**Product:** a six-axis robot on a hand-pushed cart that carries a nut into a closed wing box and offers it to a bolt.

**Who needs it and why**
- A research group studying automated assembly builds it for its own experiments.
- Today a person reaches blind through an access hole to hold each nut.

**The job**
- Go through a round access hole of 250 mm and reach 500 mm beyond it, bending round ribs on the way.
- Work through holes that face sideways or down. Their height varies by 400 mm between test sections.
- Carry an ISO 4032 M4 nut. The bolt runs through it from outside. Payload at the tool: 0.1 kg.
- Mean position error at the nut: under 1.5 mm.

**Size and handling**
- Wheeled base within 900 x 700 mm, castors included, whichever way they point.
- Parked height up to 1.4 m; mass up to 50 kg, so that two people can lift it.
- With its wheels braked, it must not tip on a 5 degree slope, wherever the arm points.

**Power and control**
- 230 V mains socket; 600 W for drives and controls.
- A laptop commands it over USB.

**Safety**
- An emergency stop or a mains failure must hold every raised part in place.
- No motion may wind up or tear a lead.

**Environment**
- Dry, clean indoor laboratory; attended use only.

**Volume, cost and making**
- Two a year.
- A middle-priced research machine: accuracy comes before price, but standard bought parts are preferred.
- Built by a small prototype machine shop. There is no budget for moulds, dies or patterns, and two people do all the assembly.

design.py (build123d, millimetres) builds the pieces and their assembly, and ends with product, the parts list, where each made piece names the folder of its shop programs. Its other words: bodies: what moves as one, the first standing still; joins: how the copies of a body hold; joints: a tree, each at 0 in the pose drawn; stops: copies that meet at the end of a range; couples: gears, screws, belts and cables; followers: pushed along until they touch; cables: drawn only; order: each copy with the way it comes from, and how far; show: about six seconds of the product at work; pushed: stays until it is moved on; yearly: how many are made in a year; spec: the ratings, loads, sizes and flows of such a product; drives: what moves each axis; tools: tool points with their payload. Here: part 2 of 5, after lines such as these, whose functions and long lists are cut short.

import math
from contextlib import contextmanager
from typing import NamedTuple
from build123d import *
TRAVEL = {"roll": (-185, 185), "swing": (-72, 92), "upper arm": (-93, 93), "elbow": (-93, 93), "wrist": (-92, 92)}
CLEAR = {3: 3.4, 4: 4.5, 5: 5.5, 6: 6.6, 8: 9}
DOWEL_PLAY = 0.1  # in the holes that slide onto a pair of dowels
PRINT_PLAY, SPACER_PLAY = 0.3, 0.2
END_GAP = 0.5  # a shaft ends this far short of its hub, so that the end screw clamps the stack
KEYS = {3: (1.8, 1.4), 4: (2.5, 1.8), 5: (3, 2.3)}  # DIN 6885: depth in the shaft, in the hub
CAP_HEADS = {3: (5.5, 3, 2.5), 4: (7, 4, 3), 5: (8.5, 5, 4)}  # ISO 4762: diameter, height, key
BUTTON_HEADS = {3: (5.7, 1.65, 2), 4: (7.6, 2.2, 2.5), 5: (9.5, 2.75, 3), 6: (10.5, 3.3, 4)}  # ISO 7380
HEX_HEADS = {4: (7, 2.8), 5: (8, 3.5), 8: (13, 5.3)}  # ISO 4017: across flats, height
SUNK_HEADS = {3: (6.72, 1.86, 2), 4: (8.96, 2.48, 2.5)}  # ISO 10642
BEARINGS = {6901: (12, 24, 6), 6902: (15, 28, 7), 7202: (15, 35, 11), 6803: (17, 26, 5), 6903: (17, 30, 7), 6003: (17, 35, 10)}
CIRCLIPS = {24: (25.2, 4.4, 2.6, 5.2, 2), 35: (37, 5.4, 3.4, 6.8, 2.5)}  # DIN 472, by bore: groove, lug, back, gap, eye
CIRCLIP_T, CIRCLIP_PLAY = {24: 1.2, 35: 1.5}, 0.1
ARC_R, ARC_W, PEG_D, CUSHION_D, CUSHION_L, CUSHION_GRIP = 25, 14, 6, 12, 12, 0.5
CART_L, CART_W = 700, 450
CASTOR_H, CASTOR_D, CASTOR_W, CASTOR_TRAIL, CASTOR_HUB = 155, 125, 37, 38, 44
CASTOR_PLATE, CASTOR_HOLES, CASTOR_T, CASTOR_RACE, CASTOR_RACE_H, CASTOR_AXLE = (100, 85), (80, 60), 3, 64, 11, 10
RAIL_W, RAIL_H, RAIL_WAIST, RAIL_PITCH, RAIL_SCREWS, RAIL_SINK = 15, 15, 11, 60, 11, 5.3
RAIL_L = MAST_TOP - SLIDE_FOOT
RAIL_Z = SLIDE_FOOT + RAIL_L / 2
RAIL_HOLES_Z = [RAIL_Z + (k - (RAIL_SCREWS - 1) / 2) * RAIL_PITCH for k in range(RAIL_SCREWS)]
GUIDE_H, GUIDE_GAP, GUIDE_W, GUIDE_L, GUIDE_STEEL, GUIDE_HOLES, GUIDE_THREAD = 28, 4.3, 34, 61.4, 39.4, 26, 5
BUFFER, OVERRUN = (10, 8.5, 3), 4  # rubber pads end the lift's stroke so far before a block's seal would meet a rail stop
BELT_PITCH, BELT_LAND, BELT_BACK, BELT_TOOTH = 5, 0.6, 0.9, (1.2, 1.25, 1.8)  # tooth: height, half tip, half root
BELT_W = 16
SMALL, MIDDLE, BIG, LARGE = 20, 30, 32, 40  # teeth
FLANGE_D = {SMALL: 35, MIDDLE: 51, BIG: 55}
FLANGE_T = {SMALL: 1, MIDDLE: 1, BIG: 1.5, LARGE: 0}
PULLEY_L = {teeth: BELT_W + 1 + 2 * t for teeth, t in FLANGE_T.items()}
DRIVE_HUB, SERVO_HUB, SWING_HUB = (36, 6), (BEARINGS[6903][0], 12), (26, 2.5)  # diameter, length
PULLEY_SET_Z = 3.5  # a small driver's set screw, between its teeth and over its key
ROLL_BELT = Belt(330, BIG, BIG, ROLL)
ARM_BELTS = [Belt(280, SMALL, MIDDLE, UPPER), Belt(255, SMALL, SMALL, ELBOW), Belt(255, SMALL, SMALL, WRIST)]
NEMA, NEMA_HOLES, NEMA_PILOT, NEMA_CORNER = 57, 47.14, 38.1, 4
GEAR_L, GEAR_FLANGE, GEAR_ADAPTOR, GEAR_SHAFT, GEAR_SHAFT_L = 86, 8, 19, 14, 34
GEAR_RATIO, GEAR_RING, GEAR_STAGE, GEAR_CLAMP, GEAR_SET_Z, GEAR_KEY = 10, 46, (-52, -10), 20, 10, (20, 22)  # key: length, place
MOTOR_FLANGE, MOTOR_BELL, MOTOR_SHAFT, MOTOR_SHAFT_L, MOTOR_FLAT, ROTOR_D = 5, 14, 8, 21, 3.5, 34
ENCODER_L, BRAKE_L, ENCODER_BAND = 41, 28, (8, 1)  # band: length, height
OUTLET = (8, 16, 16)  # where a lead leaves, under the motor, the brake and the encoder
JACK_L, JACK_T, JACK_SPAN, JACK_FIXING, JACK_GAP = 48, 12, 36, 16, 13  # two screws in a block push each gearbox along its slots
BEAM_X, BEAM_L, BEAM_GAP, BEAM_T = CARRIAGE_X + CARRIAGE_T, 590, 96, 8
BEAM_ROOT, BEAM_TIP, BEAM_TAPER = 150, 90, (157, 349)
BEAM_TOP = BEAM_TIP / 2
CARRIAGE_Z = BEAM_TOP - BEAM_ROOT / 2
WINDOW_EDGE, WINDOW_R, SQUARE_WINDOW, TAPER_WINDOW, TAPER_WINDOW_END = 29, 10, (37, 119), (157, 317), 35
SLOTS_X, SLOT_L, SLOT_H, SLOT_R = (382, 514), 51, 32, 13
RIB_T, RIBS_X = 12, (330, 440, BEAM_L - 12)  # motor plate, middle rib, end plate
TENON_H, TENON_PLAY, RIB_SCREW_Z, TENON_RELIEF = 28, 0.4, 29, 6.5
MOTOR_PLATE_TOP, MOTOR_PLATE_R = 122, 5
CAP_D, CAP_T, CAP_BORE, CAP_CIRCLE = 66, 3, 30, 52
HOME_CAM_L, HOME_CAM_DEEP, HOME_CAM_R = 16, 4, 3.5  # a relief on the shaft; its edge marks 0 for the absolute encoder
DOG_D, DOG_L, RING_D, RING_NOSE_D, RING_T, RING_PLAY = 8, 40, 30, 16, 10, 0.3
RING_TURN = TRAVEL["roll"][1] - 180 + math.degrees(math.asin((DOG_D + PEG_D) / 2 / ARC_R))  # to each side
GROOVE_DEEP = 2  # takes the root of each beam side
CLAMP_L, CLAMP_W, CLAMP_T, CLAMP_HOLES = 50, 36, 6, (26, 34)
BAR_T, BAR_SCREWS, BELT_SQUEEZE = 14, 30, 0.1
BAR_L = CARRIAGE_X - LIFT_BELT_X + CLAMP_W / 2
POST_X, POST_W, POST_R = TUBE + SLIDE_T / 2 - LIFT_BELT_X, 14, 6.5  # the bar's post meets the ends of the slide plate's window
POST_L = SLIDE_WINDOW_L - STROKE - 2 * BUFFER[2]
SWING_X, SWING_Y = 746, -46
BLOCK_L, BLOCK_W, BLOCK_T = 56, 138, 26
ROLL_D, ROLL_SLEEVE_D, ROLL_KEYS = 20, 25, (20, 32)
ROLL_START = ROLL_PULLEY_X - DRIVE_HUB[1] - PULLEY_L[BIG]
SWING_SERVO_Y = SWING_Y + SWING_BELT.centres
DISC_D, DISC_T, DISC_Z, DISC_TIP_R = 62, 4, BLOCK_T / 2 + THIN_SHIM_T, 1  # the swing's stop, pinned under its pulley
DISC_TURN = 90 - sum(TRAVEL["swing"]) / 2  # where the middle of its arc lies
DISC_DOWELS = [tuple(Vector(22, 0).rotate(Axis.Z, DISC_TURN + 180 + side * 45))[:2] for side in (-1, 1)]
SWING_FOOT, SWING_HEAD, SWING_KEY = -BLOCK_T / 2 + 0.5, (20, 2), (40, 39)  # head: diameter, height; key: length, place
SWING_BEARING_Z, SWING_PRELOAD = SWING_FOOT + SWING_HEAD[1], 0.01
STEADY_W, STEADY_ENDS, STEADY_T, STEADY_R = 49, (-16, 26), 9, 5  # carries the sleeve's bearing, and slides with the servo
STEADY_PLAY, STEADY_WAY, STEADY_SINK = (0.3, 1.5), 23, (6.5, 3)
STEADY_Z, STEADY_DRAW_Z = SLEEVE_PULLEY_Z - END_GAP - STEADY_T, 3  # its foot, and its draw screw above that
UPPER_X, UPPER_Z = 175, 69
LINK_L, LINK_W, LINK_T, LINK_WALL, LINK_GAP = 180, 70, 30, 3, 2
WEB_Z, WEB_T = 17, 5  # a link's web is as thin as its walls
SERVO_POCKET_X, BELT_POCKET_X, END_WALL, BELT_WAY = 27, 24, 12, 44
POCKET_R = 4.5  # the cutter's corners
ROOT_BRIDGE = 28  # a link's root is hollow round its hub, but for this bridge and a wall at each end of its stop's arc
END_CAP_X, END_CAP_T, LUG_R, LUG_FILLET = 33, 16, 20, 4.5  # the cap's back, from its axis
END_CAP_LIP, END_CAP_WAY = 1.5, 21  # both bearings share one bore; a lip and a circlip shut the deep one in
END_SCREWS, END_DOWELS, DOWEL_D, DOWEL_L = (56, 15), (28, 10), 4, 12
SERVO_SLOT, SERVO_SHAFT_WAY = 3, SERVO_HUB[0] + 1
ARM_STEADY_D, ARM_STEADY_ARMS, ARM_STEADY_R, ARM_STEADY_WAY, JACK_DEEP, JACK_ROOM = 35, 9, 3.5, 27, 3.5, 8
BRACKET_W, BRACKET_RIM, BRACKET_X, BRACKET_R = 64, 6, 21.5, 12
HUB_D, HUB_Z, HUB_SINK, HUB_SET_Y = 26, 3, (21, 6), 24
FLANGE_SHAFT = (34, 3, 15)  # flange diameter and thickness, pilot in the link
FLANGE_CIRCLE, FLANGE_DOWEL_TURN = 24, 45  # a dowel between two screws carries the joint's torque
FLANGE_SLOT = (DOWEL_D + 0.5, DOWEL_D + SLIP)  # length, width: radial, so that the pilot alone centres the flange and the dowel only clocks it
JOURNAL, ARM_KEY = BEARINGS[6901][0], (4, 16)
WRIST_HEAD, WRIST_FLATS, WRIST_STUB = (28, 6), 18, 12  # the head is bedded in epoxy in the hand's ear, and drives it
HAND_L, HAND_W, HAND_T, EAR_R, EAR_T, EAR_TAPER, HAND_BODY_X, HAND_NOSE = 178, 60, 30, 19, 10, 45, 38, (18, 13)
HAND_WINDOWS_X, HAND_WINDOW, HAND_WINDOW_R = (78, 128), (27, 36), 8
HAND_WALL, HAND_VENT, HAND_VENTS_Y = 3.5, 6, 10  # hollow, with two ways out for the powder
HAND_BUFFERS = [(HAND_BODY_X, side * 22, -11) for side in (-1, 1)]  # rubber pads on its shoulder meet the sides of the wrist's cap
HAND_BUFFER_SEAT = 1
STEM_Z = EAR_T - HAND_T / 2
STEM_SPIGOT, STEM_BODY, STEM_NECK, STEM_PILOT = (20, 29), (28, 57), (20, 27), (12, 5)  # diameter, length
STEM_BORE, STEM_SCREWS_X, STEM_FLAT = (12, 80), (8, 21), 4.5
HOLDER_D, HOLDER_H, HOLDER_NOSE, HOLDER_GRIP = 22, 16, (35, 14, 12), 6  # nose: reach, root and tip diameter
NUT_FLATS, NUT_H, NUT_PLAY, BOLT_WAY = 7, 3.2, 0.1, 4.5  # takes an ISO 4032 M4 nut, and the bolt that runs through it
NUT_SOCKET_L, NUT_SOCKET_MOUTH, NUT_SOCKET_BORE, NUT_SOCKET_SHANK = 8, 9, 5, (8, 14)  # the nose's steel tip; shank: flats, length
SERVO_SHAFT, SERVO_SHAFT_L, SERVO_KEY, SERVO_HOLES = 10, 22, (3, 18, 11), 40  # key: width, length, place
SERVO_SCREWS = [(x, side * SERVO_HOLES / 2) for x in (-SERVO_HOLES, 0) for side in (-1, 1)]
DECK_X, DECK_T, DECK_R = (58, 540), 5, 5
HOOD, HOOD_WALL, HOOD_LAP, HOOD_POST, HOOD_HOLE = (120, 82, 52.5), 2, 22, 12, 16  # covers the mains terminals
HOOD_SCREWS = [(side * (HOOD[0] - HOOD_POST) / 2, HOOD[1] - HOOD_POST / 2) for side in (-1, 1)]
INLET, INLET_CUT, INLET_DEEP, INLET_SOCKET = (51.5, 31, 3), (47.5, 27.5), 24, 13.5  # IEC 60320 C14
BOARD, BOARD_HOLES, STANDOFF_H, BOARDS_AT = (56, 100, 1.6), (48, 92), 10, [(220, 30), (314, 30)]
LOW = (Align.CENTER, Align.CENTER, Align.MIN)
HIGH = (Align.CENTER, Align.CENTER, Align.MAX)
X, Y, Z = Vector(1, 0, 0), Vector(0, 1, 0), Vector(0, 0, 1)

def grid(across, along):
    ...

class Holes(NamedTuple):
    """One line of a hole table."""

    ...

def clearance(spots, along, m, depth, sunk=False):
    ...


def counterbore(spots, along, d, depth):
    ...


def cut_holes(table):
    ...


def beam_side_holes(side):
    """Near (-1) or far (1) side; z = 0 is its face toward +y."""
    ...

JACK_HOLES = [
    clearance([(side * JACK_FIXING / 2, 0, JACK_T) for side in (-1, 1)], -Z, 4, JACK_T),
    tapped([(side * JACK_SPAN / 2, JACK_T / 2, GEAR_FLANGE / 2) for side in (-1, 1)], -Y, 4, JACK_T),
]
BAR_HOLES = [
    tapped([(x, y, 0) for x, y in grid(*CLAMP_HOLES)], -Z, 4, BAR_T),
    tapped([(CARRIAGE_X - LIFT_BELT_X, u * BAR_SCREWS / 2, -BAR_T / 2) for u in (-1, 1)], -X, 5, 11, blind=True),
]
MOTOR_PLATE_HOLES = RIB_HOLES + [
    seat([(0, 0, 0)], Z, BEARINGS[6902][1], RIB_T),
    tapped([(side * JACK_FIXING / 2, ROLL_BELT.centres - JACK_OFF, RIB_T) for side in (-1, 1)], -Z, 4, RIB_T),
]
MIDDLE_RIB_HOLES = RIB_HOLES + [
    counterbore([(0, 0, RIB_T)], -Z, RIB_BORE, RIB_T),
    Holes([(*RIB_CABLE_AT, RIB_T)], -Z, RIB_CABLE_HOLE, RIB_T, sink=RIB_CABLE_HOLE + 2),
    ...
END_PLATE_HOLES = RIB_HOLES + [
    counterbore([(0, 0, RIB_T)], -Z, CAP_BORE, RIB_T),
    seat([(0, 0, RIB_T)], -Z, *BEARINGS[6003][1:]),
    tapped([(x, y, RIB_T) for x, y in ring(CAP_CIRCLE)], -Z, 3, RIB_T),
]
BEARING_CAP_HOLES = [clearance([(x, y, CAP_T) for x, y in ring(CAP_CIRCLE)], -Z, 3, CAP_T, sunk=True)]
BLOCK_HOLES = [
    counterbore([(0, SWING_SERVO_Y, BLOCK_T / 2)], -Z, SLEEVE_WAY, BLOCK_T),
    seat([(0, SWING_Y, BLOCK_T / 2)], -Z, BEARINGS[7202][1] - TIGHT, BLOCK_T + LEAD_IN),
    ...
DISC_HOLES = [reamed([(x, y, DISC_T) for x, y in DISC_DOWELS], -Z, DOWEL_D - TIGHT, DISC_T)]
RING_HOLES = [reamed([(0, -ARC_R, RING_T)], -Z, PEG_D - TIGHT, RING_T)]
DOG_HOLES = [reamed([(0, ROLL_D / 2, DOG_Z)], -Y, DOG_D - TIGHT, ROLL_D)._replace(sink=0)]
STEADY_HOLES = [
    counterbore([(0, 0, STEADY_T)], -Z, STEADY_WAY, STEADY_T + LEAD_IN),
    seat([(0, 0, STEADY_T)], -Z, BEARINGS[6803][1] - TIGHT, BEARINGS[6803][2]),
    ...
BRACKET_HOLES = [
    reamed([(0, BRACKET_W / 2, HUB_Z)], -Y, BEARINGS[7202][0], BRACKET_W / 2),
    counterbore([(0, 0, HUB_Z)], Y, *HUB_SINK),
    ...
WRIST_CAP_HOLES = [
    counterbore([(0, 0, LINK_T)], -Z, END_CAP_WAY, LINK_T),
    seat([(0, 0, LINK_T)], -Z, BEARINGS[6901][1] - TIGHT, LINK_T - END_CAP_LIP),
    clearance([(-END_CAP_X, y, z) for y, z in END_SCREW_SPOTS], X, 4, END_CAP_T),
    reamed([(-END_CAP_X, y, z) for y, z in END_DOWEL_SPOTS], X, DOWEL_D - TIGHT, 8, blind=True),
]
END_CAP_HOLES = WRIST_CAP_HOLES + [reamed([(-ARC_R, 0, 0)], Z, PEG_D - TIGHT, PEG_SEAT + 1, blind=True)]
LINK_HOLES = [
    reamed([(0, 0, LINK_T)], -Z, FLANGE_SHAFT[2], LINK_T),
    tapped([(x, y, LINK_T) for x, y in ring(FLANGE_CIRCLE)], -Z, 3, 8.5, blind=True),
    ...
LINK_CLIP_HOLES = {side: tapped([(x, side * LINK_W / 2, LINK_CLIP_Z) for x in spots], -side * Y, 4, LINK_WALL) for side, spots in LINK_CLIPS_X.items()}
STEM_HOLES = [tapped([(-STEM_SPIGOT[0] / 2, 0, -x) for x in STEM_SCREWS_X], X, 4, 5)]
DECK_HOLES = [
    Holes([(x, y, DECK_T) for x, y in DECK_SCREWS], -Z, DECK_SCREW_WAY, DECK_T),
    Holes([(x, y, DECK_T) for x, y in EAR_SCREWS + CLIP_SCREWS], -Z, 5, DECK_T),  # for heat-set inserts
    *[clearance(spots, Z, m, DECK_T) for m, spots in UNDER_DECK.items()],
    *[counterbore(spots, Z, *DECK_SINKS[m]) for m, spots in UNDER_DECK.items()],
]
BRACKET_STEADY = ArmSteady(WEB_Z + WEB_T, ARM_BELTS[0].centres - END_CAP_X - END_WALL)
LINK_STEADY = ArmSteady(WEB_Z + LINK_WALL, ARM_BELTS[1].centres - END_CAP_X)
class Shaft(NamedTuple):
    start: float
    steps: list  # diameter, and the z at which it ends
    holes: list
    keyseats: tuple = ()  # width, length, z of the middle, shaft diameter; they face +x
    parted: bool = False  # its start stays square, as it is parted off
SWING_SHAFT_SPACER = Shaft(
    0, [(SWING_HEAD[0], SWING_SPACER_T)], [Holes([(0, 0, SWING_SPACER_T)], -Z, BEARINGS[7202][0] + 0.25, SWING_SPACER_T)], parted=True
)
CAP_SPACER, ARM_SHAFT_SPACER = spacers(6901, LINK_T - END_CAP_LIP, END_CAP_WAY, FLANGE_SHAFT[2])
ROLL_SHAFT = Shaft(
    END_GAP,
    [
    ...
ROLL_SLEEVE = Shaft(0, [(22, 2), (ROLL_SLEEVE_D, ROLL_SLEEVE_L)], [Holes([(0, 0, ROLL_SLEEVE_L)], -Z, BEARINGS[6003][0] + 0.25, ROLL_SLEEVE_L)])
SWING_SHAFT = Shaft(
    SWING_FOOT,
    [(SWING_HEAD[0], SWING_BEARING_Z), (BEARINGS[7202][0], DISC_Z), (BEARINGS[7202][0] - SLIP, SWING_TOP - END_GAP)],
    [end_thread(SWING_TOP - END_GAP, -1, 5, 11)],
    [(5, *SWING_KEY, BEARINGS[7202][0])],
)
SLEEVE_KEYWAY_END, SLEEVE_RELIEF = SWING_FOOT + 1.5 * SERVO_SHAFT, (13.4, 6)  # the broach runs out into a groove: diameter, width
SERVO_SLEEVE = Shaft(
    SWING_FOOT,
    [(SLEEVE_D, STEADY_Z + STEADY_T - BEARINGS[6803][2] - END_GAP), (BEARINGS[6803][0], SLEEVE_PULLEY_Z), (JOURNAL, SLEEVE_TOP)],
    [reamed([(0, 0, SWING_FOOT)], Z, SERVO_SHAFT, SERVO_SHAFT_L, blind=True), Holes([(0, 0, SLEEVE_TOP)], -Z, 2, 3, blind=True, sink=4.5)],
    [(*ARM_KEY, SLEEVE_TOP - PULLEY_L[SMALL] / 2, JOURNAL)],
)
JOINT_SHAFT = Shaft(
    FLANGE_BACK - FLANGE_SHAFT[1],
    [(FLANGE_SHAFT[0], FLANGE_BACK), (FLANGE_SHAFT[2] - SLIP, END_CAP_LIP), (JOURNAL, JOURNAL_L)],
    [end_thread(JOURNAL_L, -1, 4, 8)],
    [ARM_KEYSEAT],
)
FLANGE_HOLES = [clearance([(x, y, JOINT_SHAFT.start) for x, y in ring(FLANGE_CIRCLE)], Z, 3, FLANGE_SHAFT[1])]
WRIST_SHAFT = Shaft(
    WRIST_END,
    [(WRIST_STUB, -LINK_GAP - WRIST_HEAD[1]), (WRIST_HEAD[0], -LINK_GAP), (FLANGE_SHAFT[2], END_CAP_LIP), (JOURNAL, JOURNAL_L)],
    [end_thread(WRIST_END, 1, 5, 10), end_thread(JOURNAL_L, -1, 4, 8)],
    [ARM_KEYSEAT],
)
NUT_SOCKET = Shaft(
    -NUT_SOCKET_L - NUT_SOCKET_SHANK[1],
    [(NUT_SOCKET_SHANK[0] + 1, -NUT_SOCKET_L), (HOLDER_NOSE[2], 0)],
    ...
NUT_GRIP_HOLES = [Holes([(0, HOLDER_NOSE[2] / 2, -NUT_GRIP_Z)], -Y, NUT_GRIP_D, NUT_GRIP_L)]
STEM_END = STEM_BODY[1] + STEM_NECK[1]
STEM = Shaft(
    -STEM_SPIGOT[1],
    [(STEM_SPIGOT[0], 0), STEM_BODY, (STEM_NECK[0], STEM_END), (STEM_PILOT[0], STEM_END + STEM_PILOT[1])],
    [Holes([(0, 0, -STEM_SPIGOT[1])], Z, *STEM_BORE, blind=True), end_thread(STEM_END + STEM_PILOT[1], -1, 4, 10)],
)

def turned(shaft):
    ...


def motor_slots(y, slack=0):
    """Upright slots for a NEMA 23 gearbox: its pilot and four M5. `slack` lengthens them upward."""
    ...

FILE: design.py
def make_belt_bar():
    """Reaches from the carriage to the lift belt"""
    with BuildPart() as bar:
        with BuildSketch() as outline:
            with Locations((BAR_L / 2 - CLAMP_W / 2, 0)):
                Rectangle(BAR_L, CLAMP_L)
            with Locations((POST_X, 0)):
                Rectangle(POST_W, POST_L)
            fillet([v for v in outline.vertices() if abs(v.X - POST_X) < POST_W and abs(v.Y) < CLAMP_L], POST_R)
        extrude(amount=-BAR_T)
        Box(BELT_W + 1, CLAMP_L + 2 * POST_R, BELT_LAND + BELT_BACK - BELT_SQUEEZE, align=HIGH, mode=Mode.SUBTRACT)
        cut_holes(BAR_HOLES)
    return bar.part


def make_jack_block():
    with BuildPart() as block:
        with BuildSketch():
            RectangleRounded(JACK_L, JACK_T, 1)
        extrude(amount=JACK_T)
        cut_holes(JACK_HOLES)
    return block.part


# ================================================================ beam
def beam_side(side):
    foot, top = BEAM_TOP - BEAM_ROOT, BEAM_TOP - WINDOW_EDGE
    with BuildSketch() as windows:
        with Locations((sum(SQUARE_WINDOW) / 2, CARRIAGE_Z)):
            Rectangle(SQUARE_WINDOW[1] - SQUARE_WINDOW[0], BEAM_ROOT - 2 * WINDOW_EDGE)
        Polygon(
            (TAPER_WINDOW[0], foot + WINDOW_EDGE - 2),
            (TAPER_WINDOW[1], top - TAPER_WINDOW_END),
            (TAPER_WINDOW[1], top), (TAPER_WINDOW[0], top), align=None,
        )
        fillet(windows.vertices(), WINDOW_R)
        with Locations(*[(x, 0) for x in SLOTS_X]):
            RectangleRounded(SLOT_L, SLOT_H, SLOT_R)
    with BuildPart() as plate:
        with BuildSketch():
            Polygon(
                (-GROOVE_DEEP, foot), (BEAM_TAPER[0], foot), (BEAM_TAPER[1], -BEAM_TOP), (BEAM_L, -BEAM_TOP),
                (BEAM_L, BEAM_TOP), (-GROOVE_DEEP, BEAM_TOP), align=None,
            )
            add(windows.sketch, mode=Mode.SUBTRACT)
            with Locations(*[(x + RIB_T / 2, 0) for x in RIBS_X]):  # mortises
                Rectangle(RIB_T + TENON_PLAY, TENON_H + TENON_PLAY, mode=Mode.SUBTRACT)
        extrude(amount=BEAM_T)
        cut_holes(beam_side_holes(side))
    return plate.part


def make_near_beam_side():
    return beam_side(-1)


def make_far_beam_side():
    return beam_side(1)


def rib_outline(top=BEAM_TOP):
    with BuildSketch() as outline:
        with Locations((0, -BEAM_TOP)):
            Rectangle(BEAM_GAP, BEAM_TOP + top, align=(Align.CENTER, Align.MIN))
        if top > BEAM_TOP:
            fillet(outline.vertices().group_by(Axis.Y)[-1], MOTOR_PLATE_R)
        with GridLocations(BEAM_GAP, TENON_H + TENON_RELIEF, 2, 2):  # the cutter's way into the tenons' roots
            Circle(TENON_RELIEF / 2, mode=Mode.SUBTRACT)
        Rectangle(BEAM_GAP + 2 * BEAM_T, TENON_H)
    return outline.sketch


def stop_arc(middle, travel):
    """The way of a cushion that goes through so many degrees from end to end."""
    sweep = travel - math.degrees((ARC_W - CUSHION_D) / ARC_R)
    with BuildSketch() as way:
        with BuildLine(mode=Mode.PRIVATE):
            arc = CenterArc((0, 0), ARC_R, middle - sweep / 2, sweep)
        SlotArc(arc, ARC_W)
    return way.sketch


def travel_of(joint):
    return TRAVEL[joint][1] - TRAVEL[joint][0]


def make_motor_plate():
    with BuildPart() as plate:
        with BuildSketch():
            add(rib_outline(MOTOR_PLATE_TOP))
            add(motor_slots(ROLL_BELT.centres), mode=Mode.SUBTRACT)
            add(stop_arc(-90, 2 * RING_TURN), mode=Mode.SUBTRACT)
        extrude(amount=RIB_T)
        cut_holes(MOTOR_PLATE_HOLES)
    return plate.part


def make_middle_rib():
    with BuildPart() as rib:
        extrude(rib_outline(), amount=RIB_T)
        cut_holes(MIDDLE_RIB_HOLES)
    return rib.part


def make_end_plate():
    with BuildPart() as plate:
        extrude(rib_outline(), amount=RIB_T)
        cut_holes(END_PLATE_HOLES)
    return plate.part


def make_bearing_cap():
    with BuildPart() as cap:
        with BuildSketch():
            Circle(CAP_D / 2)
            Circle(CAP_BORE / 2, mode=Mode.SUBTRACT)
        extrude(amount=CAP_T)
        cut_holes(BEARING_CAP_HOLES)
    return cap.part


# ================================================================ link 2
HOME_CAM_Z = BEAM_X + RIBS_X[1] + RIB_T / 2 - ROLL_START


def make_roll_shaft():
    with BuildPart() as shaft:
        add(turned(ROLL_SHAFT))
        with Locations((ROLL_D / 2, 0, HOME_CAM_Z)):  # the home switch drops out over this flat and the notch at each side of it
            Box(2 * HOME_CAM_DEEP, ROLL_D, HOME_CAM_L, mode=Mode.SUBTRACT)
        with BuildSketch(Plane.YZ):
            with Locations((-ROLL_D / 2, HOME_CAM_Z), (ROLL_D / 2, HOME_CAM_Z)):
                RectangleRounded(2 * HOME_CAM_DEEP, HOME_CAM_L, HOME_CAM_R)
        extrude(amount=ROLL_D / 2, mode=Mode.SUBTRACT)
        cut_holes(DOG_HOLES)
    return shaft.part


def make_stop_ring():
    """Hangs loose on the roll shaft, between the motor plate and the dog"""
    lean = math.asin((RING_D - RING_NOSE_D) / 2 / ARC_R)
    flank = [(d / 2 * math.cos(lean), y - d / 2 * math.sin(lean)) for d, y in ((RING_NOSE_D, -ARC_R), (RING_D, 0))]
    with BuildPart() as stop:
        with BuildSketch():
            Circle(RING_D / 2)
            with Locations((0, -ARC_R)):
                Circle(RING_NOSE_D / 2)
            Polygon(*flank, *[(-x, y) for x, y in flank[::-1]], align=None)
            Circle((ROLL_D + RING_PLAY) / 2, mode=Mode.SUBTRACT)
        extrude(amount=RING_T)
        cut_holes(RING_HOLES)
    return stop.part


def make_roll_sleeve():
    return turned(ROLL_SLEEVE)


def steady_outline(across=0, along=0):
    with BuildSketch() as outline:
        with Locations((0, sum(STEADY_ENDS) / 2)):
            RectangleRounded(STEADY_W + 2 * across, STEADY_ENDS[1] - STEADY_ENDS[0] + 2 * along, STEADY_R)
    return outline.sketch


def make_servo_steady():
    with BuildPart() as steady:
        extrude(steady_outline(), amount=STEADY_T)
        cut_holes(STEADY_HOLES)
    return steady.part


def cut_circlip_groove(bore, spot):
    with Locations(spot):
        Cylinder(CIRCLIPS[bore][0] / 2, CIRCLIP_T[bore] + CIRCLIP_PLAY, align=LOW, mode=Mode.SUBTRACT)


SWING_GROOVE = (0, SWING_Y, SWING_BEARING_Z + BEARINGS[7202][2])
CAP_GROOVE = (0, 0, END_CAP_LIP + BEARINGS[6901][2])


def make_shoulder_block():
    with BuildPart() as block:
        with BuildSketch():
            RectangleRounded(BLOCK_L, BLOCK_W, 1)
        extrude(amount=BLOCK_T / 2, both=True)
        extrude(Pos(0, SWING_SERVO_Y, STEADY_Z) * steady_outline(*STEADY_PLAY), amount=STEADY_T, mode=Mode.SUBTRACT)
        cut_holes(BLOCK_HOLES)
        cut_circlip_groove(BEARINGS[7202][1], SWING_GROOVE)
        Box(BLOCK_L, BEARINGS[6003][0] / 2 + KEYS[5][1], 5, align=(Align.CENTER, Align.MIN, Align.CENTER), mode=Mode.SUBTRACT)  # keyway
    return block.part


def make_swing_shaft():
    return turned(SWING_SHAFT)


def make_stop_disc():
    with BuildPart() as disc:
        with BuildSketch() as outline:
            Circle(DISC_D / 2)
            add(stop_arc(DISC_TURN, travel_of("swing")), mode=Mode.SUBTRACT)
            fillet([v for v in outline.vertices() if math.isclose(math.hypot(v.X, v.Y), DISC_D / 2, abs_tol=0.01)], DISC_TIP_R)
            Circle((BEARINGS[7202][0] + SPACER_PLAY) / 2, mode=Mode.SUBTRACT)
        extrude(amount=DISC_T)
        cut_holes(DISC_HOLES)
    return disc.part


def make_swing_shaft_spacer():
    return turned(SWING_SHAFT_SPACER)


def make_servo_sleeve():
    """Lengthens the swing servo's shaft through the block"""
    with BuildPart() as sleeve:
        add(turned(SERVO_SLEEVE))
        with Locations((0, 0, SWING_FOOT)):  # blind keyway, closed over the servo's key
            reach = SERVO_SHAFT / 2 + KEYS[SERVO_KEY[0]][1]
            Box(reach, SERVO_KEY[0], SLEEVE_KEYWAY_END - SWING_FOOT, align=(Align.MIN, Align.CENTER, Align.MIN), mode=Mode.SUBTRACT)
        with Locations((0, 0, SLEEVE_KEYWAY_END)):
            Cylinder(SLEEVE_RELIEF[0] / 2, SLEEVE_RELIEF[1], align=LOW, mode=Mode.SUBTRACT)
    return sleeve.part


# ================================================================ links 3 to 6
def servo_slots(link_length, belt):
    with BuildSketch() as slots:
        with Locations((link_length - belt.centres, 0)):
            SlotCenterToCenter(SERVO_SLOT, SERVO_SHAFT_WAY)
            with Locations(*SERVO_SCREWS):
                SlotCenterToCenter(SERVO_SLOT, CLEAR[3])
    return slots.sketch


def make_shoulder_bracket():
    end = UPPER_X - END_CAP_X
    with BuildPart() as bracket:
        with BuildSketch(Plane.XY.offset(WEB_Z)) as tray:
            with Locations((BRACKET_X, 0)):
                Rectangle(end - BRACKET_X, BRACKET_W, align=(Align.MIN, Align.CENTER))
            fillet(tray.vertices().group_by(Axis.X)[0].sort_by(Axis.Y)[0], BRACKET_R)
        extrude(amount=LINK_T - WEB_Z)
        with Locations((end - END_WALL / 2, 0, 0)):
            Box(END_WALL, BRACKET_W, LINK_T, align=LOW)
        with BuildSketch(Plane.XZ):  # hub and its gusset
            with Locations((0, HUB_Z)):
                Circle(HUB_D / 2)
            slope = HUB_D / 2 * math.sqrt(0.5)
            Polygon(
                (0, HUB_Z - HUB_D / 2), (BRACKET_X, HUB_Z - HUB_D / 2), (BRACKET_X, LINK_T),
                (LINK_T - HUB_Z - 2 * slope, LINK_T),
                (-slope, HUB_Z + slope), align=None,
            )
        extrude(amount=-BRACKET_W / 2)
        with BuildSketch(Plane.XY.offset(LINK_T)):
            with Locations(((BRACKET_X + end) / 2, 0)):
                RectangleRounded(end - BRACKET_X - 2 * END_WALL, BRACKET_W - 2 * BRACKET_RIM - 2, 6.5)
        extrude(amount=WEB_Z + WEB_T - LINK_T, mode=Mode.SUBTRACT)
        extrude(servo_slots(UPPER_X, ARM_BELTS[0]), amount=LINK_T, mode=Mode.SUBTRACT)
        cut_holes(BRACKET_HOLES)
        with Locations((0, 0, HUB_Z)):  # keyway
            Box(BEARINGS[7202][0] / 2 + KEYS[5][1], BRACKET_W / 2, 5, align=(Align.MIN, Align.MIN, Align.CENTER), mode=Mode.SUBTRACT)
    return bracket.part


def arm_steady(steady):
    with BuildPart() as part:
        with BuildSketch() as outline:
            Circle(ARM_STEADY_D / 2)
            SlotCenterToCenter(SERVO_HOLES, ARM_STEADY_ARMS, rotation=90)
            Rectangle(steady.nose, ARM_STEADY_ARMS, align=(Align.MIN, Align.CENTER))
            roots = [v for v in outline.vertices() if math.isclose(min(abs(v.X), abs(v.Y)), ARM_STEADY_ARMS / 2)]
            fillet([v for v in roots if math.isclose(math.hypot(v.X, v.Y), ARM_STEADY_D / 2)], ARM_STEADY_R)
        extrude(amount=LINK_T - steady.floor)
        cut_holes(steady.holes)
    return part.part


def make_bracket_steady():
    return arm_steady(BRACKET_STEADY)


def make_link_steady():
    return arm_steady(LINK_STEADY)


def end_cap(holes):
    with BuildPart() as cap:
        with BuildSketch() as outline:
            Circle(LUG_R)
            Rectangle(END_CAP_X, 2 * LUG_R, align=(Align.MAX, Align.CENTER))
            with Locations((END_CAP_T / 2 - END_CAP_X, 0)):
                Rectangle(END_CAP_T, LINK_W)
            fillet([v for v in outline.vertices() if math.isclose(v.X, END_CAP_T - END_CAP_X) and math.isclose(abs(v.Y), LUG_R)], LUG_FILLET)
        extrude(amount=LINK_T)
        cut_holes(holes)
        cut_circlip_groove(BEARINGS[6901][1], CAP_GROOVE)
    return cap.part


def make_end_cap():
    return end_cap(END_CAP_HOLES)


def make_wrist_cap():
    return end_cap(WRIST_CAP_HOLES)


def make_cap_spacer():
    return turned(CAP_SPACER)


def make_arm_shaft_spacer():
    return turned(ARM_SHAFT_SPACER)


def root_pockets():
    length = (LINK_W - ROOT_BRIDGE) / 2 - LINK_WALL
    with BuildSketch() as pockets:
        with Locations(*[(BELT_POCKET_X - LINK_WALL - POCKET_R, side * (ROOT_BRIDGE + length) / 2) for side in (-1, 1)]):
            SlotOverall(length, 2 * POCKET_R, rotation=90)
    return pockets.sketch

def link_body(joint, root_z, clip_side):
    """Its stop's arc is open to the servo's side; so are the pockets in its root if root_z is 0, else to the belt's."""
    end, room = LINK_L - END_CAP_X, LINK_W - 2 * LINK_WALL
    with BuildPart() as link:
        with BuildSketch():
            Circle(LINK_W / 2)
            Rectangle(end, LINK_W, align=(Align.MIN, Align.CENTER))
        extrude(amount=LINK_T)
        with BuildSketch():  # servo pocket
            with Locations((SERVO_POCKET_X, 0)):
                RectangleRounded(end - END_WALL - SERVO_POCKET_X, room, POCKET_R, align=(Align.MIN, Align.CENTER))
        extrude(amount=WEB_Z, mode=Mode.SUBTRACT)
        with BuildSketch(Plane.XY.offset(LINK_T)):  # belt pocket
            with Locations((BELT_POCKET_X, 0)):
                RectangleRounded(end - END_WALL - BELT_POCKET_X, room, POCKET_R, align=(Align.MIN, Align.CENTER))
                Rectangle(end - BELT_POCKET_X, BELT_WAY, align=(Align.MIN, Align.CENTER))
        extrude(amount=WEB_Z + LINK_WALL - LINK_T, mode=Mode.SUBTRACT)
        extrude(Pos(0, 0, root_z) * root_pockets(), amount=LINK_T - LINK_WALL, dir=Z, mode=Mode.SUBTRACT)
        extrude(stop_arc(180, travel_of(joint)), amount=LINK_T - LINK_WALL, dir=Z, mode=Mode.SUBTRACT)
        extrude(servo_slots(LINK_L, ARM_BELTS[1]), amount=LINK_T, mode=Mode.SUBTRACT)
        cut_holes([*LINK_HOLES, LINK_CLIP_HOLES[clip_side]])
    return link.part


def make_link_body():
    return link_body("upper arm", 0, -1)


def make_lower_link_body():
    return link_body("elbow", LINK_WALL, 1)


def make_flange_shaft():
    with BuildPart() as shaft:
        add(turned(JOINT_SHAFT))
        cut_holes(FLANGE_HOLES)
        with BuildSketch(Plane.XY.offset(JOINT_SHAFT.start)):  # takes the link's dowel
            with PolarLocations(FLANGE_CIRCLE / 2, 1, -FLANGE_DOWEL_TURN):
                SlotOverall(*FLANGE_SLOT)
        extrude(amount=FLANGE_SHAFT[1], mode=Mode.SUBTRACT)
    return shaft.part


def make_wrist_shaft():
    with BuildPart() as shaft:
        add(turned(WRIST_SHAFT))
        with Locations(*[(side * WRIST_FLATS, 0, -LINK_GAP) for side in (-1, 1)]):
            Box(WRIST_FLATS, WRIST_HEAD[0], EAR_T, align=HIGH, mode=Mode.SUBTRACT)
    return shaft.part


def make_hand():
    half = HAND_W / 2
    lean = math.atan2(half, EAR_TAPER) + math.acos(EAR_R / math.hypot(half, EAR_TAPER))
    touch = (EAR_R * math.cos(lean), EAR_R * math.sin(lean))
    edge = [touch, (EAR_TAPER, half), (HAND_L - HAND_NOSE[0], half), (HAND_L, half - HAND_NOSE[1])]
    start, end = EAR_TAPER + HAND_WALL, HAND_WINDOWS_X[1]
    with BuildPart() as hand:
        with BuildSketch(Plane.XY.offset(EAR_T)):
            Circle(EAR_R)
            Polygon(*[(x, -y) for x, y in edge], *edge[::-1], align=None)
            with Locations(*[(x, 0) for x in HAND_WINDOWS_X]):
                RectangleRounded(*HAND_WINDOW, HAND_WINDOW_R, mode=Mode.SUBTRACT)
        extrude(amount=-HAND_T)
        Box(2 * HAND_BODY_X, HAND_W, HAND_T, align=HIGH, mode=Mode.SUBTRACT)  # only the ear passes the end cap
        with BuildSketch():
            Circle((WRIST_HEAD[0] + PRINT_PLAY) / 2)
            Rectangle(WRIST_FLATS + PRINT_PLAY, HAND_W, mode=Mode.INTERSECT)
        extrude(amount=WRIST_HEAD[1], mode=Mode.SUBTRACT)
        with BuildSketch(Plane.XY.offset(EAR_T - HAND_WALL)):  # the hollow
            with Locations((start, 0)):
                RectangleRounded(end - start, HAND_W - 2 * HAND_WALL, 2, align=(Align.MIN, Align.CENTER))
            with Locations(*[(x, 0) for x in HAND_WINDOWS_X]):
                RectangleRounded(*[size + 2 * HAND_WALL for size in HAND_WINDOW], HAND_WINDOW_R + HAND_WALL, mode=Mode.SUBTRACT)
        extrude(amount=2 * HAND_WALL - HAND_T, mode=Mode.SUBTRACT)
        cut_holes([
            Holes([(0, 0, 0)], Z, WRIST_STUB + PRINT_PLAY, EAR_T),
            Holes([(HAND_BODY_X, side * HAND_VENTS_Y, EAR_T - 2 * HAND_T / 3) for side in (-1, 1)], X, HAND_VENT, start - HAND_BODY_X + 1),
            counterbore(HAND_BUFFERS, X, BUFFER[0] + PRINT_PLAY, HAND_BUFFER_SEAT),
            Holes([(HAND_L, 0, STEM_Z)], -X, STEM_SPIGOT[0] + PRINT_PLAY, STEM_SPIGOT[1] + 1, sink=STEM_SPIGOT[0] + 2),
            clearance([(HAND_L - x, 0, EAR_T - HAND_T) for x in STEM_SCREWS_X], Z, 4, HAND_T / 2),
        ])
    return hand.part


def make_tool_stem():
    with BuildPart() as stem:
        add(turned(STEM))
        cut_holes(STEM_HOLES)
        with Locations((-STEM_FLAT, 0, STEM_END)):  # clocks the nut holder
            Box(STEM_PILOT[0], STEM_PILOT[0], STEM_PILOT[1], align=(Align.MAX, Align.CENTER, Align.MIN), mode=Mode.SUBTRACT)
    return stem.part


NOSE = Plane((0, HOLDER_NOSE[0], HOLDER_H / 2), x_dir=X, z_dir=Y)  # the tool point, on the nut holder


def make_nut_holder():
    with BuildPart() as holder:
        Cylinder(HOLDER_D / 2, HOLDER_H, align=LOW)
        fillet(holder.edges().group_by(Axis.Z)[-1], 2)
        with Locations(NOSE):
            Cone(HOLDER_NOSE[1] / 2, HOLDER_NOSE[2] / 2, HOLDER_NOSE[0], align=HIGH)
            Cylinder(HOLDER_NOSE[1] / 2, NUT_SOCKET_L, align=HIGH, mode=Mode.SUBTRACT)
        with BuildSketch(NOSE):  # takes the socket's shank
            RegularPolygon((NUT_SOCKET_SHANK[0] + PRINT_PLAY) / 2, 6, major_radius=False)
        extrude(amount=NUT_SOCKET.start - END_GAP, mode=Mode.SUBTRACT)
        with BuildSketch():
            Circle((STEM_PILOT[0] + PRINT_PLAY) / 2)
            with Locations((-STEM_FLAT - PRINT_PLAY / 2, 0)):
                Rectangle(HOLDER_D, HOLDER_D, align=(Align.MAX, Align.CENTER), mode=Mode.SUBTRACT)
        extrude(amount=STEM_PILOT[1], mode=Mode.SUBTRACT)
        cut_holes([clearance([(0, 0, HOLDER_H)], -Z, 4, HOLDER_H), counterbore([(0, 0, HOLDER_H)], -Z, 7.8, HOLDER_H - STEM_PILOT[1] - HOLDER_GRIP)])
    return holder.part


def make_nut_socket():
    with BuildPart() as socket:
        add(turned(NUT_SOCKET))
        with BuildSketch():
            RegularPolygon((NUT_FLATS + NUT_PLAY) / 2, 6, major_radius=False)
        extrude(amount=-NUT_H, mode=Mode.SUBTRACT)
        with BuildSketch(Plane.XY.offset(NUT_SOCKET.start)):  # flats on the shank
            Circle(HOLDER_NOSE[2])
            RegularPolygon(NUT_SOCKET_SHANK[0] / 2, 6, major_radius=False, mode=Mode.SUBTRACT)
        extrude(amount=NUT_SOCKET_SHANK[1], mode=Mode.SUBTRACT)
        cut_holes(NUT_GRIP_HOLES)
    return socket.part


# ================================================================ deck
def make_deck():
    with BuildPart() as deck:
        with BuildSketch():
            with Locations((sum(DECK_X) / 2, 0)):
                RectangleRounded(DECK_X[1] - DECK_X[0], CART_W, DECK_R)
        extrude(amount=DECK_T)
        cut_holes(DECK_HOLES)
    return deck.part


INLET_FACE = Plane((0, HOOD[1], HOOD[2] / 2), x_dir=X, z_dir=Y)
HOOD_OUTLET = (-HOOD[0] / 2, HOOD_LAP + 20, 20)


def make_mains_hood():
    width, length, height = HOOD
    back = (Align.CENTER, Align.MIN, Align.MIN)
    with BuildPart() as hood:
        Box(width, length, height, align=back)
        Box(width - 2 * HOOD_WALL, length - HOOD_WALL, height - HOOD_WALL, align=back, mode=Mode.SUBTRACT)
        with Locations(*HOOD_SCREWS):
            Box(HOOD_POST, HOOD_POST, height, align=LOW)
        with Locations(INLET_FACE):
            Box(*INLET_CUT, HOOD_WALL, align=HIGH, mode=Mode.SUBTRACT)
        cut_holes([counterbore([(x, y, 0) for x, y in HOOD_SCREWS], Z, 5, 10), Holes([HOOD_OUTLET], X, HOOD_HOLE, HOOD_WALL)])
    return hood.part


def make_controller_board():
    with BuildPart() as board:
        with BuildSketch():
            RectangleRounded(BOARD[0], BOARD[1], 2)
            with GridLocations(*BOARD_HOLES, 2, 2):
                Circle(1.6, mode=Mode.SUBTRACT)
        extrude(amount=BOARD[2])
    return board.part


# ================================================================ bought: fasteners and bearings
def socket_screw(head_outline, m, length, key, top):
    with BuildPart() as screw:
        with BuildSketch(Plane.XZ):
            Polygon((0, -length), (m / 2 - 0.4, -length), (m / 2, 0.4 - length), *head_outline, (0, top), align=None)
        revolve(axis=Axis.Z)
        with BuildSketch(Plane.XY.offset(top)):
            RegularPolygon(key / 2, 6, major_radius=False)
        extrude(amount=-0.55 * key, mode=Mode.SUBTRACT)
    return screw.part


def make_cap_screw(m, length):
    d, h, key = CAP_HEADS[m]
    return socket_screw([(m / 2, 0), (d / 2, 0), (d / 2, 0.9 * h), (0.45 * d, h)], m, length, key, h)


def make_button_screw(m, length):
    d, h, key = BUTTON_HEADS[m]
    return socket_screw([(m / 2, 0), (d / 2, 0), (d / 2, 0.15 * h), (0.4 * d, 0.65 * h), (0.23 * d, h)], m, length, key, h)


def make_sunk_screw(m, length):
    d, h, key = SUNK_HEADS[m]
    return socket_screw([(m / 2, -h), (d / 2, 0)], m, length, key, 0)


def make_set_screw(m, length):
    return socket_screw([(m / 2, 0)], m, length, m / 2, 0)


def hexagon(flats, height, bore=0):
    with BuildPart() as bar:
        with BuildSketch():
            RegularPolygon(flats / 2, 6, major_radius=False)
            if bore:
                Circle(bore / 2, mode=Mode.SUBTRACT)
        extrude(amount=height)
    return bar.part


def make_hex_screw(m, length):
    with BuildPart() as screw:
        add(hexagon(*HEX_HEADS[m]))
        Cylinder(m / 2, length, align=HIGH)
    return screw.part


def make_ring(bore, outside, height, align=LOW):
    """Washer, shim or heat-set insert."""
    with BuildPart() as washer:
        Cylinder(outside / 2, height, align=align)
        Cylinder(bore / 2, height, align=align, mode=Mode.SUBTRACT)
    return washer.part


def make_pin(d, length, edge):
    with BuildPart() as pin:
        Cylinder(d / 2, length, align=LOW)
        chamfer(pin.edges().filter_by(GeomType.CIRCLE), edge)
    return pin.part


def make_key(width, length):
    with BuildPart() as key:
        with BuildSketch(Plane.YZ):
            SlotOverall(length, width, rotation=90)
        extrude(amount=width)
    return key.part


def make_circlip(bore):
    groove, lug, back, gap, eye = CIRCLIPS[bore]
    outer = groove / 2
    reach, across = outer - lug + eye, gap / 2 + eye  # a plier hole from the middle of the ring, and of the gap
    turn = math.asin(across / reach)
    with BuildPart() as clip:
        with BuildSketch() as flat:
            Circle(outer + back)
            with Locations((0, -0.2 * back)):  # the ring thins toward its lugs
                Circle(outer - 0.8 * back, mode=Mode.SUBTRACT)
            with Locations(Rot(Z=math.degrees(turn)) * Pos(-gap / 4, -outer)):
                Rectangle(2 * eye + gap / 2, 2 * lug)
            mirror(about=Plane.YZ)
            Circle(outer, mode=Mode.INTERSECT)
            Rectangle(gap, groove, align=(Align.CENTER, Align.MAX), mode=Mode.SUBTRACT)
            fillet(flat.vertices(), 0.2 * back)
            with Locations(*[(side * across, -reach * math.cos(turn)) for side in (-1, 1)]):
                Circle(eye / 2, mode=Mode.SUBTRACT)
        extrude(amount=CIRCLIP_T[bore])
    return clip.part


def make_cushion(length):
    return make_ring(PEG_D - CUSHION_GRIP, CUSHION_D, length)


def make_buffer():
    with BuildPart() as pad:
        Cone(BUFFER[1] / 2, BUFFER[0] / 2, BUFFER[2], align=HIGH)
    return pad.part


def make_inner_ring(number):
    bore, outside, width = BEARINGS[number]
    return make_ring(bore, bore + 0.32 * (outside - bore), width)


def make_outer_ring(number):
    bore, outside, width = BEARINGS[number]
    with BuildPart() as outer:
        add(make_ring(outside - 0.3 * (outside - bore), outside, width))
        with Locations((0, 0, 0.3)):  # balls and shields
            add(make_ring(bore + 0.32 * (outside - bore) + 0.1, outside, width - 0.6))
    return outer.part


# ================================================================ bought: castor
AXLE = Plane((-CASTOR_TRAIL, 0, CASTOR_D / 2 - CASTOR_H), x_dir=X, z_dir=Y)
CROWN_Z, KING_PIN, PEDAL_W = -CASTOR_T - CASTOR_RACE_H, 12, 38
PEDAL = [(-26, -16), (-26, -25), (-76, -25), (-88, -38), (-104, -46), (-105, -43.5), (-90, -36), (-77, -22), (-29, -22), (-29, -16)]


def make_castor_plate():
    with BuildPart() as plate:
        with BuildSketch():
            RectangleRounded(*CASTOR_PLATE, 7.5)
            with GridLocations(*CASTOR_HOLES, 2, 2):
                Circle(CLEAR[8] / 2, mode=Mode.SUBTRACT)
        extrude(amount=-CASTOR_T)
        with Locations((0, 0, -CASTOR_T)):  # upper race and king pin
            Cone(0.46 * CASTOR_RACE, 0.36 * CASTOR_RACE, CASTOR_RACE_H / 2 - 0.1, align=HIGH)
            Cylinder(KING_PIN / 2, CASTOR_RACE_H + CASTOR_T + 0.1, align=HIGH)
        with Locations((0, 0, CROWN_Z - CASTOR_T - 0.1)):
            Cone(KING_PIN / 2, 0.75 * KING_PIN, CASTOR_T, align=HIGH)
    return plate.part


def make_castor_fork():
    width = CASTOR_HUB + 2 * CASTOR_T
    with BuildPart() as fork:
        with BuildSketch(Plane.XZ):
            with Locations((AXLE.origin.X, AXLE.origin.Z)):
                Circle(1.3 * CASTOR_AXLE)
            with Locations((0, CROWN_Z - CASTOR_RACE_H / 2)):
                Rectangle(CASTOR_RACE, CASTOR_RACE_H)
            make_hull()
        extrude(amount=width / 2, both=True)
        with Locations((0, 0, CROWN_Z - CASTOR_T)):
            Box(2 * CASTOR_D, CASTOR_HUB, CASTOR_H, align=HIGH, mode=Mode.SUBTRACT)
        with Locations((0, 0, CROWN_Z)):  # lower race
            Cone(CASTOR_RACE / 2, 0.46 * CASTOR_RACE, CASTOR_RACE_H / 2, align=LOW)
            Cylinder(KING_PIN / 2 + 0.05, 2 * CASTOR_RACE_H, mode=Mode.SUBTRACT)
        with Locations(AXLE):
            Cylinder(CASTOR_AXLE / 2, width + 1.6 * CASTOR_AXLE)
            with Locations((0, 0, width / 2), (0, 0, -width / 2 - 6.5)):
                add(hexagon(1.6 * CASTOR_AXLE, 6.5))
        with BuildSketch(Plane.XZ):
            Polygon(*PEDAL[::-1], align=None)
            with Locations(*[Vector(PEDAL[7]) + (Vector(PEDAL[6]) - Vector(PEDAL[7])) * k / 5 for k in range(1, 5)]):  # ribs of the tread
                Circle(0.7)
        extrude(amount=PEDAL_W / 2, both=True)
    return fork.part


def make_castor_wheel():
    with BuildPart() as wheel:
        with Locations(AXLE):
            Cylinder(CASTOR_D / 2, CASTOR_W)
            fillet(wheel.edges().filter_by(GeomType.CIRCLE), 0.3 * CASTOR_W)
            with Locations((0, 0, CASTOR_W / 2), (0, 0, -CASTOR_W / 2)):
                Cylinder(0.36 * CASTOR_D, 0.3 * CASTOR_W, mode=Mode.SUBTRACT)
            Torus(CASTOR_D / 2, 0.5, mode=Mode.SUBTRACT)  # the mould's seam
            Cylinder(1.4 * CASTOR_AXLE, CASTOR_HUB - 0.2)
            Cylinder(CASTOR_AXLE / 2 + 0.05, CASTOR_HUB, mode=Mode.SUBTRACT)
    return wheel.part


# ================================================================ bought: guides, belts, pulleys
def rail_section(play):
    half, waist = RAIL_W / 2 + play, RAIL_WAIST / 2 + play
    side = [
        (half, 0), (half, 0.45 * RAIL_H + play), (waist, 0.58 * RAIL_H + play), (waist, 0.68 * RAIL_H - play),
        (half, 0.8 * RAIL_H - play), (half, RAIL_H + play),
    ]
    with BuildSketch(Plane.YZ) as section:
        Polygon(*side, *[(-y, z) for y, z in side[::-1]], align=None)
    return section.sketch


def make_guide_rail():
    spots = [(z - RAIL_Z, 0, RAIL_H) for z in RAIL_HOLES_Z]
    with BuildPart() as rail:
        extrude(rail_section(0), amount=RAIL_L / 2, both=True)
        cut_holes([clearance(spots, -Z, 4, RAIL_H), counterbore(spots, -Z, 7.5, RAIL_SINK)])
    return rail.part


def make_guide_block():
    with BuildPart() as block:
        with Locations((0, 0, GUIDE_H)):
            Box(GUIDE_STEEL, GUIDE_W, GUIDE_H - GUIDE_GAP, align=HIGH)
            with GridLocations(GUIDE_HOLES, GUIDE_HOLES, 2, 2):
                Cylinder(2, GUIDE_THREAD, align=HIGH, mode=Mode.SUBTRACT)
        extrude(rail_section(0.02), amount=GUIDE_L, both=True, mode=Mode.SUBTRACT)
    return block.part


def make_guide_seals():
    with BuildPart() as seals:
        with Locations((0, 0, GUIDE_GAP)):
            Box(GUIDE_L, GUIDE_W - 1, GUIDE_H - GUIDE_GAP - 1, align=LOW)
            Box(GUIDE_STEEL, GUIDE_W, GUIDE_H, align=LOW, mode=Mode.SUBTRACT)
        extrude(rail_section(0.15), amount=GUIDE_L, both=True, mode=Mode.SUBTRACT)
    return seals.part


def belt_point(belt, s, out):
    """The point s along the pitch line, clockwise from the driver's top, and so far outside it."""
    (r1, r2), lean = belt.radii, belt.lean
    run, wrap = belt.centres * math.cos(lean), r2 * (math.pi - 2 * lean)
    s %= belt.length
    if s < run:
        return (r1 + out) * math.sin(lean) + s * math.cos(lean), (r1 + out) * math.cos(lean) - s * math.sin(lean)
    if s < run + wrap:
        angle = math.pi / 2 - lean - (s - run) / r2
        return belt.centres + (r2 + out) * math.cos(angle), (r2 + out) * math.sin(angle)
    if s < 2 * run + wrap:
        x, y = belt_point(belt, 2 * run + wrap - s - 1e-9, out)
        return x, -y
    angle = lean - math.pi / 2 - (s - 2 * run - wrap) / r1
    return (r1 + out) * math.cos(angle), (r1 + out) * math.sin(angle)


def make_belt(belt):
    height, tip, root = BELT_TOOTH
    tooth = [(-root, 0), (-tip, height), (tip, height), (root, 0)]
    inside = [
        belt_point(belt, belt.first_tooth + k * BELT_PITCH + u, -BELT_LAND - h) for k in range(round(belt.length / BELT_PITCH)) for u, h in tooth
    ]
    r1, r2 = (r + BELT_BACK for r in belt.radii)
    start, end = belt_point(belt, 0, BELT_BACK), belt_point(belt, belt.centres * math.cos(belt.lean), BELT_BACK)
    with BuildPart() as loop:
        with BuildSketch(Plane.XY.offset(-BELT_W / 2)):
            with BuildLine():
                Line(start, end)
                ThreePointArc(end, (belt.centres + r2, 0), (end[0], -end[1]))
                Line((end[0], -end[1]), (start[0], -start[1]))
                ThreePointArc((start[0], -start[1]), (-r1, 0), start)
            make_face()
            Polygon(*inside[::-1], align=None, mode=Mode.SUBTRACT)
        extrude(amount=BELT_W)
    return loop.part


def pulley(teeth, bore, hub=None, key=0, holes=(), flanges=(0, 1)):
    """The teeth stand on z = 0, with flanges below (0) and above (1), and the hub hangs below; a groove and the keyway face +x."""
    outside, length = teeth * BELT_PITCH / (2 * math.pi) - BELT_LAND, PULLEY_L[teeth]
    height, tip, root = BELT_TOOTH
    with BuildPart() as wheel:
        with BuildSketch():
            Circle(outside)
            with PolarLocations(outside, teeth):
                Polygon((0, root + 0.1), (-height - 0.2, tip), (-height - 0.2, -tip), (0, -root - 0.1), align=None, mode=Mode.SUBTRACT)
        extrude(amount=length)
        for end in flanges:
            with Locations((0, 0, end * (length - FLANGE_T[teeth]))):
                Cylinder(FLANGE_D[teeth] / 2, FLANGE_T[teeth], align=LOW)
        if hub:
            Cylinder(hub[0] / 2, hub[1], align=HIGH)
        Cylinder(bore / 2, 2 * length, mode=Mode.SUBTRACT)
        if key:
            Box(bore / 2 + KEYS[key][1], key, 2 * length, align=(Align.MIN, Align.CENTER, Align.CENTER), mode=Mode.SUBTRACT)
        cut_holes(holes)
    return wheel.part


DRIVE_SET = Plane((0, DRIVE_HUB[0] / 2, -DRIVE_HUB[1] / 2), z_dir=Y)  # where the set screws go in
SERVO_SET = Plane((FLANGE_D[SMALL] / 2 - 2, 0, PULLEY_SET_Z), z_dir=X)
SERVO_SET_HOLE = Holes([SERVO_SET.origin], -X, 4, SERVO_SET.origin.X)


def make_drive_pulley():
    return pulley(BIG, GEAR_SHAFT, DRIVE_HUB, 5, [Holes([DRIVE_SET.origin], -Y, 4, DRIVE_HUB[0] / 2)])


def make_idler_pulley():
    _, outside, width = BEARINGS[6901]
    return pulley(BIG, outside - 3, holes=[Holes([(0, 0, 0)], Z, outside, width), Holes([(0, 0, PULLEY_L[BIG])], -Z, outside, width)])


def make_servo_pulley():
    return pulley(SMALL, SERVO_SHAFT, SERVO_HUB, SERVO_KEY[0], [SERVO_SET_HOLE])


def make_sleeve_pulley():
    return pulley(SMALL, JOURNAL, key=ARM_KEY[0], holes=[SERVO_SET_HOLE])


# A follower has no flange on the side that goes first, so that it slides into a belt that already lies on its driver
def make_roll_pulley():
    return pulley(BIG, BEARINGS[6902][0], DRIVE_HUB, 5, flanges=[1])


def make_swing_pulley():
    for_dowels = Holes([(x, -y, PULLEY_L[LARGE]) for x, y in DISC_DOWELS], -Z, DOWEL_D + DOWEL_PLAY, DOWEL_L - DISC_T + 1)
    return pulley(LARGE, BEARINGS[7202][0], SWING_HUB, 5, [for_dowels], flanges=[])


def make_upper_arm_pulley():
    return pulley(MIDDLE, JOURNAL, key=ARM_KEY[0], flanges=[1])


def make_joint_pulley():
    return pulley(SMALL, JOURNAL, key=ARM_KEY[0], flanges=[1])


def make_belt_clamp():
    height, tip, root = BELT_TOOTH
    with BuildPart() as clamp:
        Box(CLAMP_W, CLAMP_L, CLAMP_T, align=LOW)
        with BuildSketch(Plane.YZ):
            with GridLocations(BELT_PITCH, 0, CLAMP_L // BELT_PITCH + 1, 1):
                Polygon((-root - 0.1, 0), (root + 0.1, 0), (tip, height + 0.2), (-tip, height + 0.2), align=None)
        extrude(amount=BELT_W / 2 + 1, both=True, mode=Mode.SUBTRACT)
        cut_holes([clearance([(x, y, 0) for x, y in grid(*CLAMP_HOLES)], Z, 4, CLAMP_T)])
    return clamp.part


# ================================================================ bought: steppers and gearboxes; each shaft points along +z
NEMA_SPOTS = grid(NEMA_HOLES, NEMA_HOLES)
MOTOR_TAIL = 10  # shaft end that carries the encoder's disc


def nema_square(notched=False, proud=0):
    with BuildSketch() as square:
        RectangleRounded(NEMA + 2 * proud, NEMA + 2 * proud, NEMA_CORNER)
        if notched:
            with GridLocations(NEMA, NEMA, 2, 2):
                RectangleRounded(18, 18, NEMA_CORNER, mode=Mode.SUBTRACT)
    return square.sketch


def make_gearbox_case():
    with BuildPart() as case:
        extrude(nema_square(), amount=-GEAR_FLANGE)
        Cylinder(NEMA / 2 - 0.5, GEAR_L, align=HIGH)
        Cylinder(NEMA_PILOT / 2, 2, align=LOW)
        extrude(Pos(0, 0, -GEAR_L) * nema_square(), amount=GEAR_ADAPTOR)
        cut_holes([
            Holes([(0, 0, 2)], -Z, GEAR_SHAFT + 0.05, GEAR_L),
            Holes([(0, 0, GEAR_STAGE[0])], Z, GEAR_RING, GEAR_STAGE[1] - GEAR_STAGE[0]),
            Holes([(0, 0, -GEAR_L)], Z, GEAR_CLAMP + 0.1, GEAR_L + GEAR_STAGE[0]),
            Holes([(0, 0, -GEAR_L)], Z, NEMA_PILOT, 2),
            Holes([(NEMA / 2, 0, GEAR_SET_Z - GEAR_L)], -X, 7, NEMA / 2),
            Holes([(x, y, 0) for x, y in NEMA_SPOTS], -Z, 5, GEAR_FLANGE),
            Holes([(x, y, -GEAR_L) for x, y in NEMA_SPOTS], Z, 4, 10),
            *[Holes([(x, side * NEMA / 2, 4 - GEAR_L) for x in (-16, 16)], -side * Y, 3, 1) for side in (-1, 1)],  # the adaptor's set screws
        ])
    return case.part


def make_gearbox_output():
    carrier = Shaft(GEAR_STAGE[0] + 4, [(GEAR_RING - 0.2, GEAR_STAGE[1] - 0.05), (GEAR_SHAFT, GEAR_SHAFT_L)], [], [(5, *GEAR_KEY, GEAR_SHAFT)])
    return turned(carrier)


def make_gearbox_input():
    bore = Holes([(0, 0, 3 - GEAR_L)], Z, MOTOR_SHAFT, MOTOR_SHAFT_L)
    with BuildPart() as sun:
        add(turned(Shaft(3 - GEAR_L, [(GEAR_CLAMP, GEAR_STAGE[0] + 0.05), (GEAR_CLAMP + 4, GEAR_STAGE[0] + 3.9)], [bore])))
        cut_holes([Holes([(GEAR_CLAMP / 2, 0, GEAR_SET_Z - GEAR_L)], -X, 4, GEAR_CLAMP / 2)])
    return sun.part


def make_stator(length):
    with BuildPart() as stator:
        extrude(nema_square(), amount=-MOTOR_FLANGE)
        extrude(nema_square(notched=True), amount=-length)
        Cylinder(NEMA_PILOT / 2, 1.6, align=LOW)
        with Locations((0, 0, -MOTOR_BELL), (0, 0, MOTOR_BELL - length)):  # seams of the end bells
            Box(NEMA, NEMA, 0.6, mode=Mode.SUBTRACT)
            Box(NEMA - 1, NEMA - 1, 0.6)
            with GridLocations(NEMA, NEMA, 2, 2):
                Box(18, 18, 0.6, mode=Mode.SUBTRACT)
        with BuildSketch(Plane.XY.offset(-MOTOR_BELL)):  # flutes along the laminations
            with PolarLocations(NEMA / 2, 4):
                with GridLocations(0, 12, 1, 3):
                    Rectangle(0.8, 2)
        extrude(amount=2 * MOTOR_BELL - length, mode=Mode.SUBTRACT)
        with Locations((-NEMA / 2 - OUTLET[0] / 2, 0, OUTLET[2] - length)):
            Box(*OUTLET)
        cut_holes([
            clearance([(x, y, 0) for x, y in NEMA_SPOTS], -Z, 4, MOTOR_FLANGE),
            Holes([(0, 0, 2)], -Z, MOTOR_SHAFT + 0.05, length + 2),
            Holes([(0, 0, -MOTOR_BELL)], -Z, ROTOR_D + 0.4, length - 2 * MOTOR_BELL),
        ])
    return stator.part


def make_rotor(length):
    steps = [(MOTOR_SHAFT, MOTOR_BELL + 0.05 - length), (ROTOR_D, -MOTOR_BELL - 0.05), (MOTOR_SHAFT, MOTOR_SHAFT_L)]
    with BuildPart() as rotor:
        add(turned(Shaft(-length - BRAKE_L - MOTOR_TAIL, steps, [])))
        with Locations((MOTOR_FLAT, 0, 4)):
            Box(MOTOR_SHAFT, MOTOR_SHAFT, MOTOR_SHAFT_L, align=(Align.MIN, Align.CENTER, Align.MIN), mode=Mode.SUBTRACT)
    return rotor.part


def rear_housing(start, length, bore_depth, edge, band=None):
    with BuildPart() as housing:
        extrude(Pos(0, 0, start) * nema_square(notched=True), amount=-length)
        chamfer(housing.edges().group_by(Axis.Z)[0], edge)
        if band:
            extrude(Pos(0, 0, start) * nema_square(notched=True, proud=band[1]), amount=-band[0])
        with Locations((-NEMA / 2 - OUTLET[0] / 2, 0, start - length / 2)):
            Box(*OUTLET)
        cut_holes([Holes([(0, 0, start)], -Z, MOTOR_SHAFT + 1, bore_depth)])
    return housing.part


def make_brake(motor_length):
    return rear_housing(-motor_length, BRAKE_L, BRAKE_L, 0.5)


def make_encoder(motor_length):
    return rear_housing(-motor_length - BRAKE_L, ENCODER_L, MOTOR_TAIL + 2, 2, ENCODER_BAND)
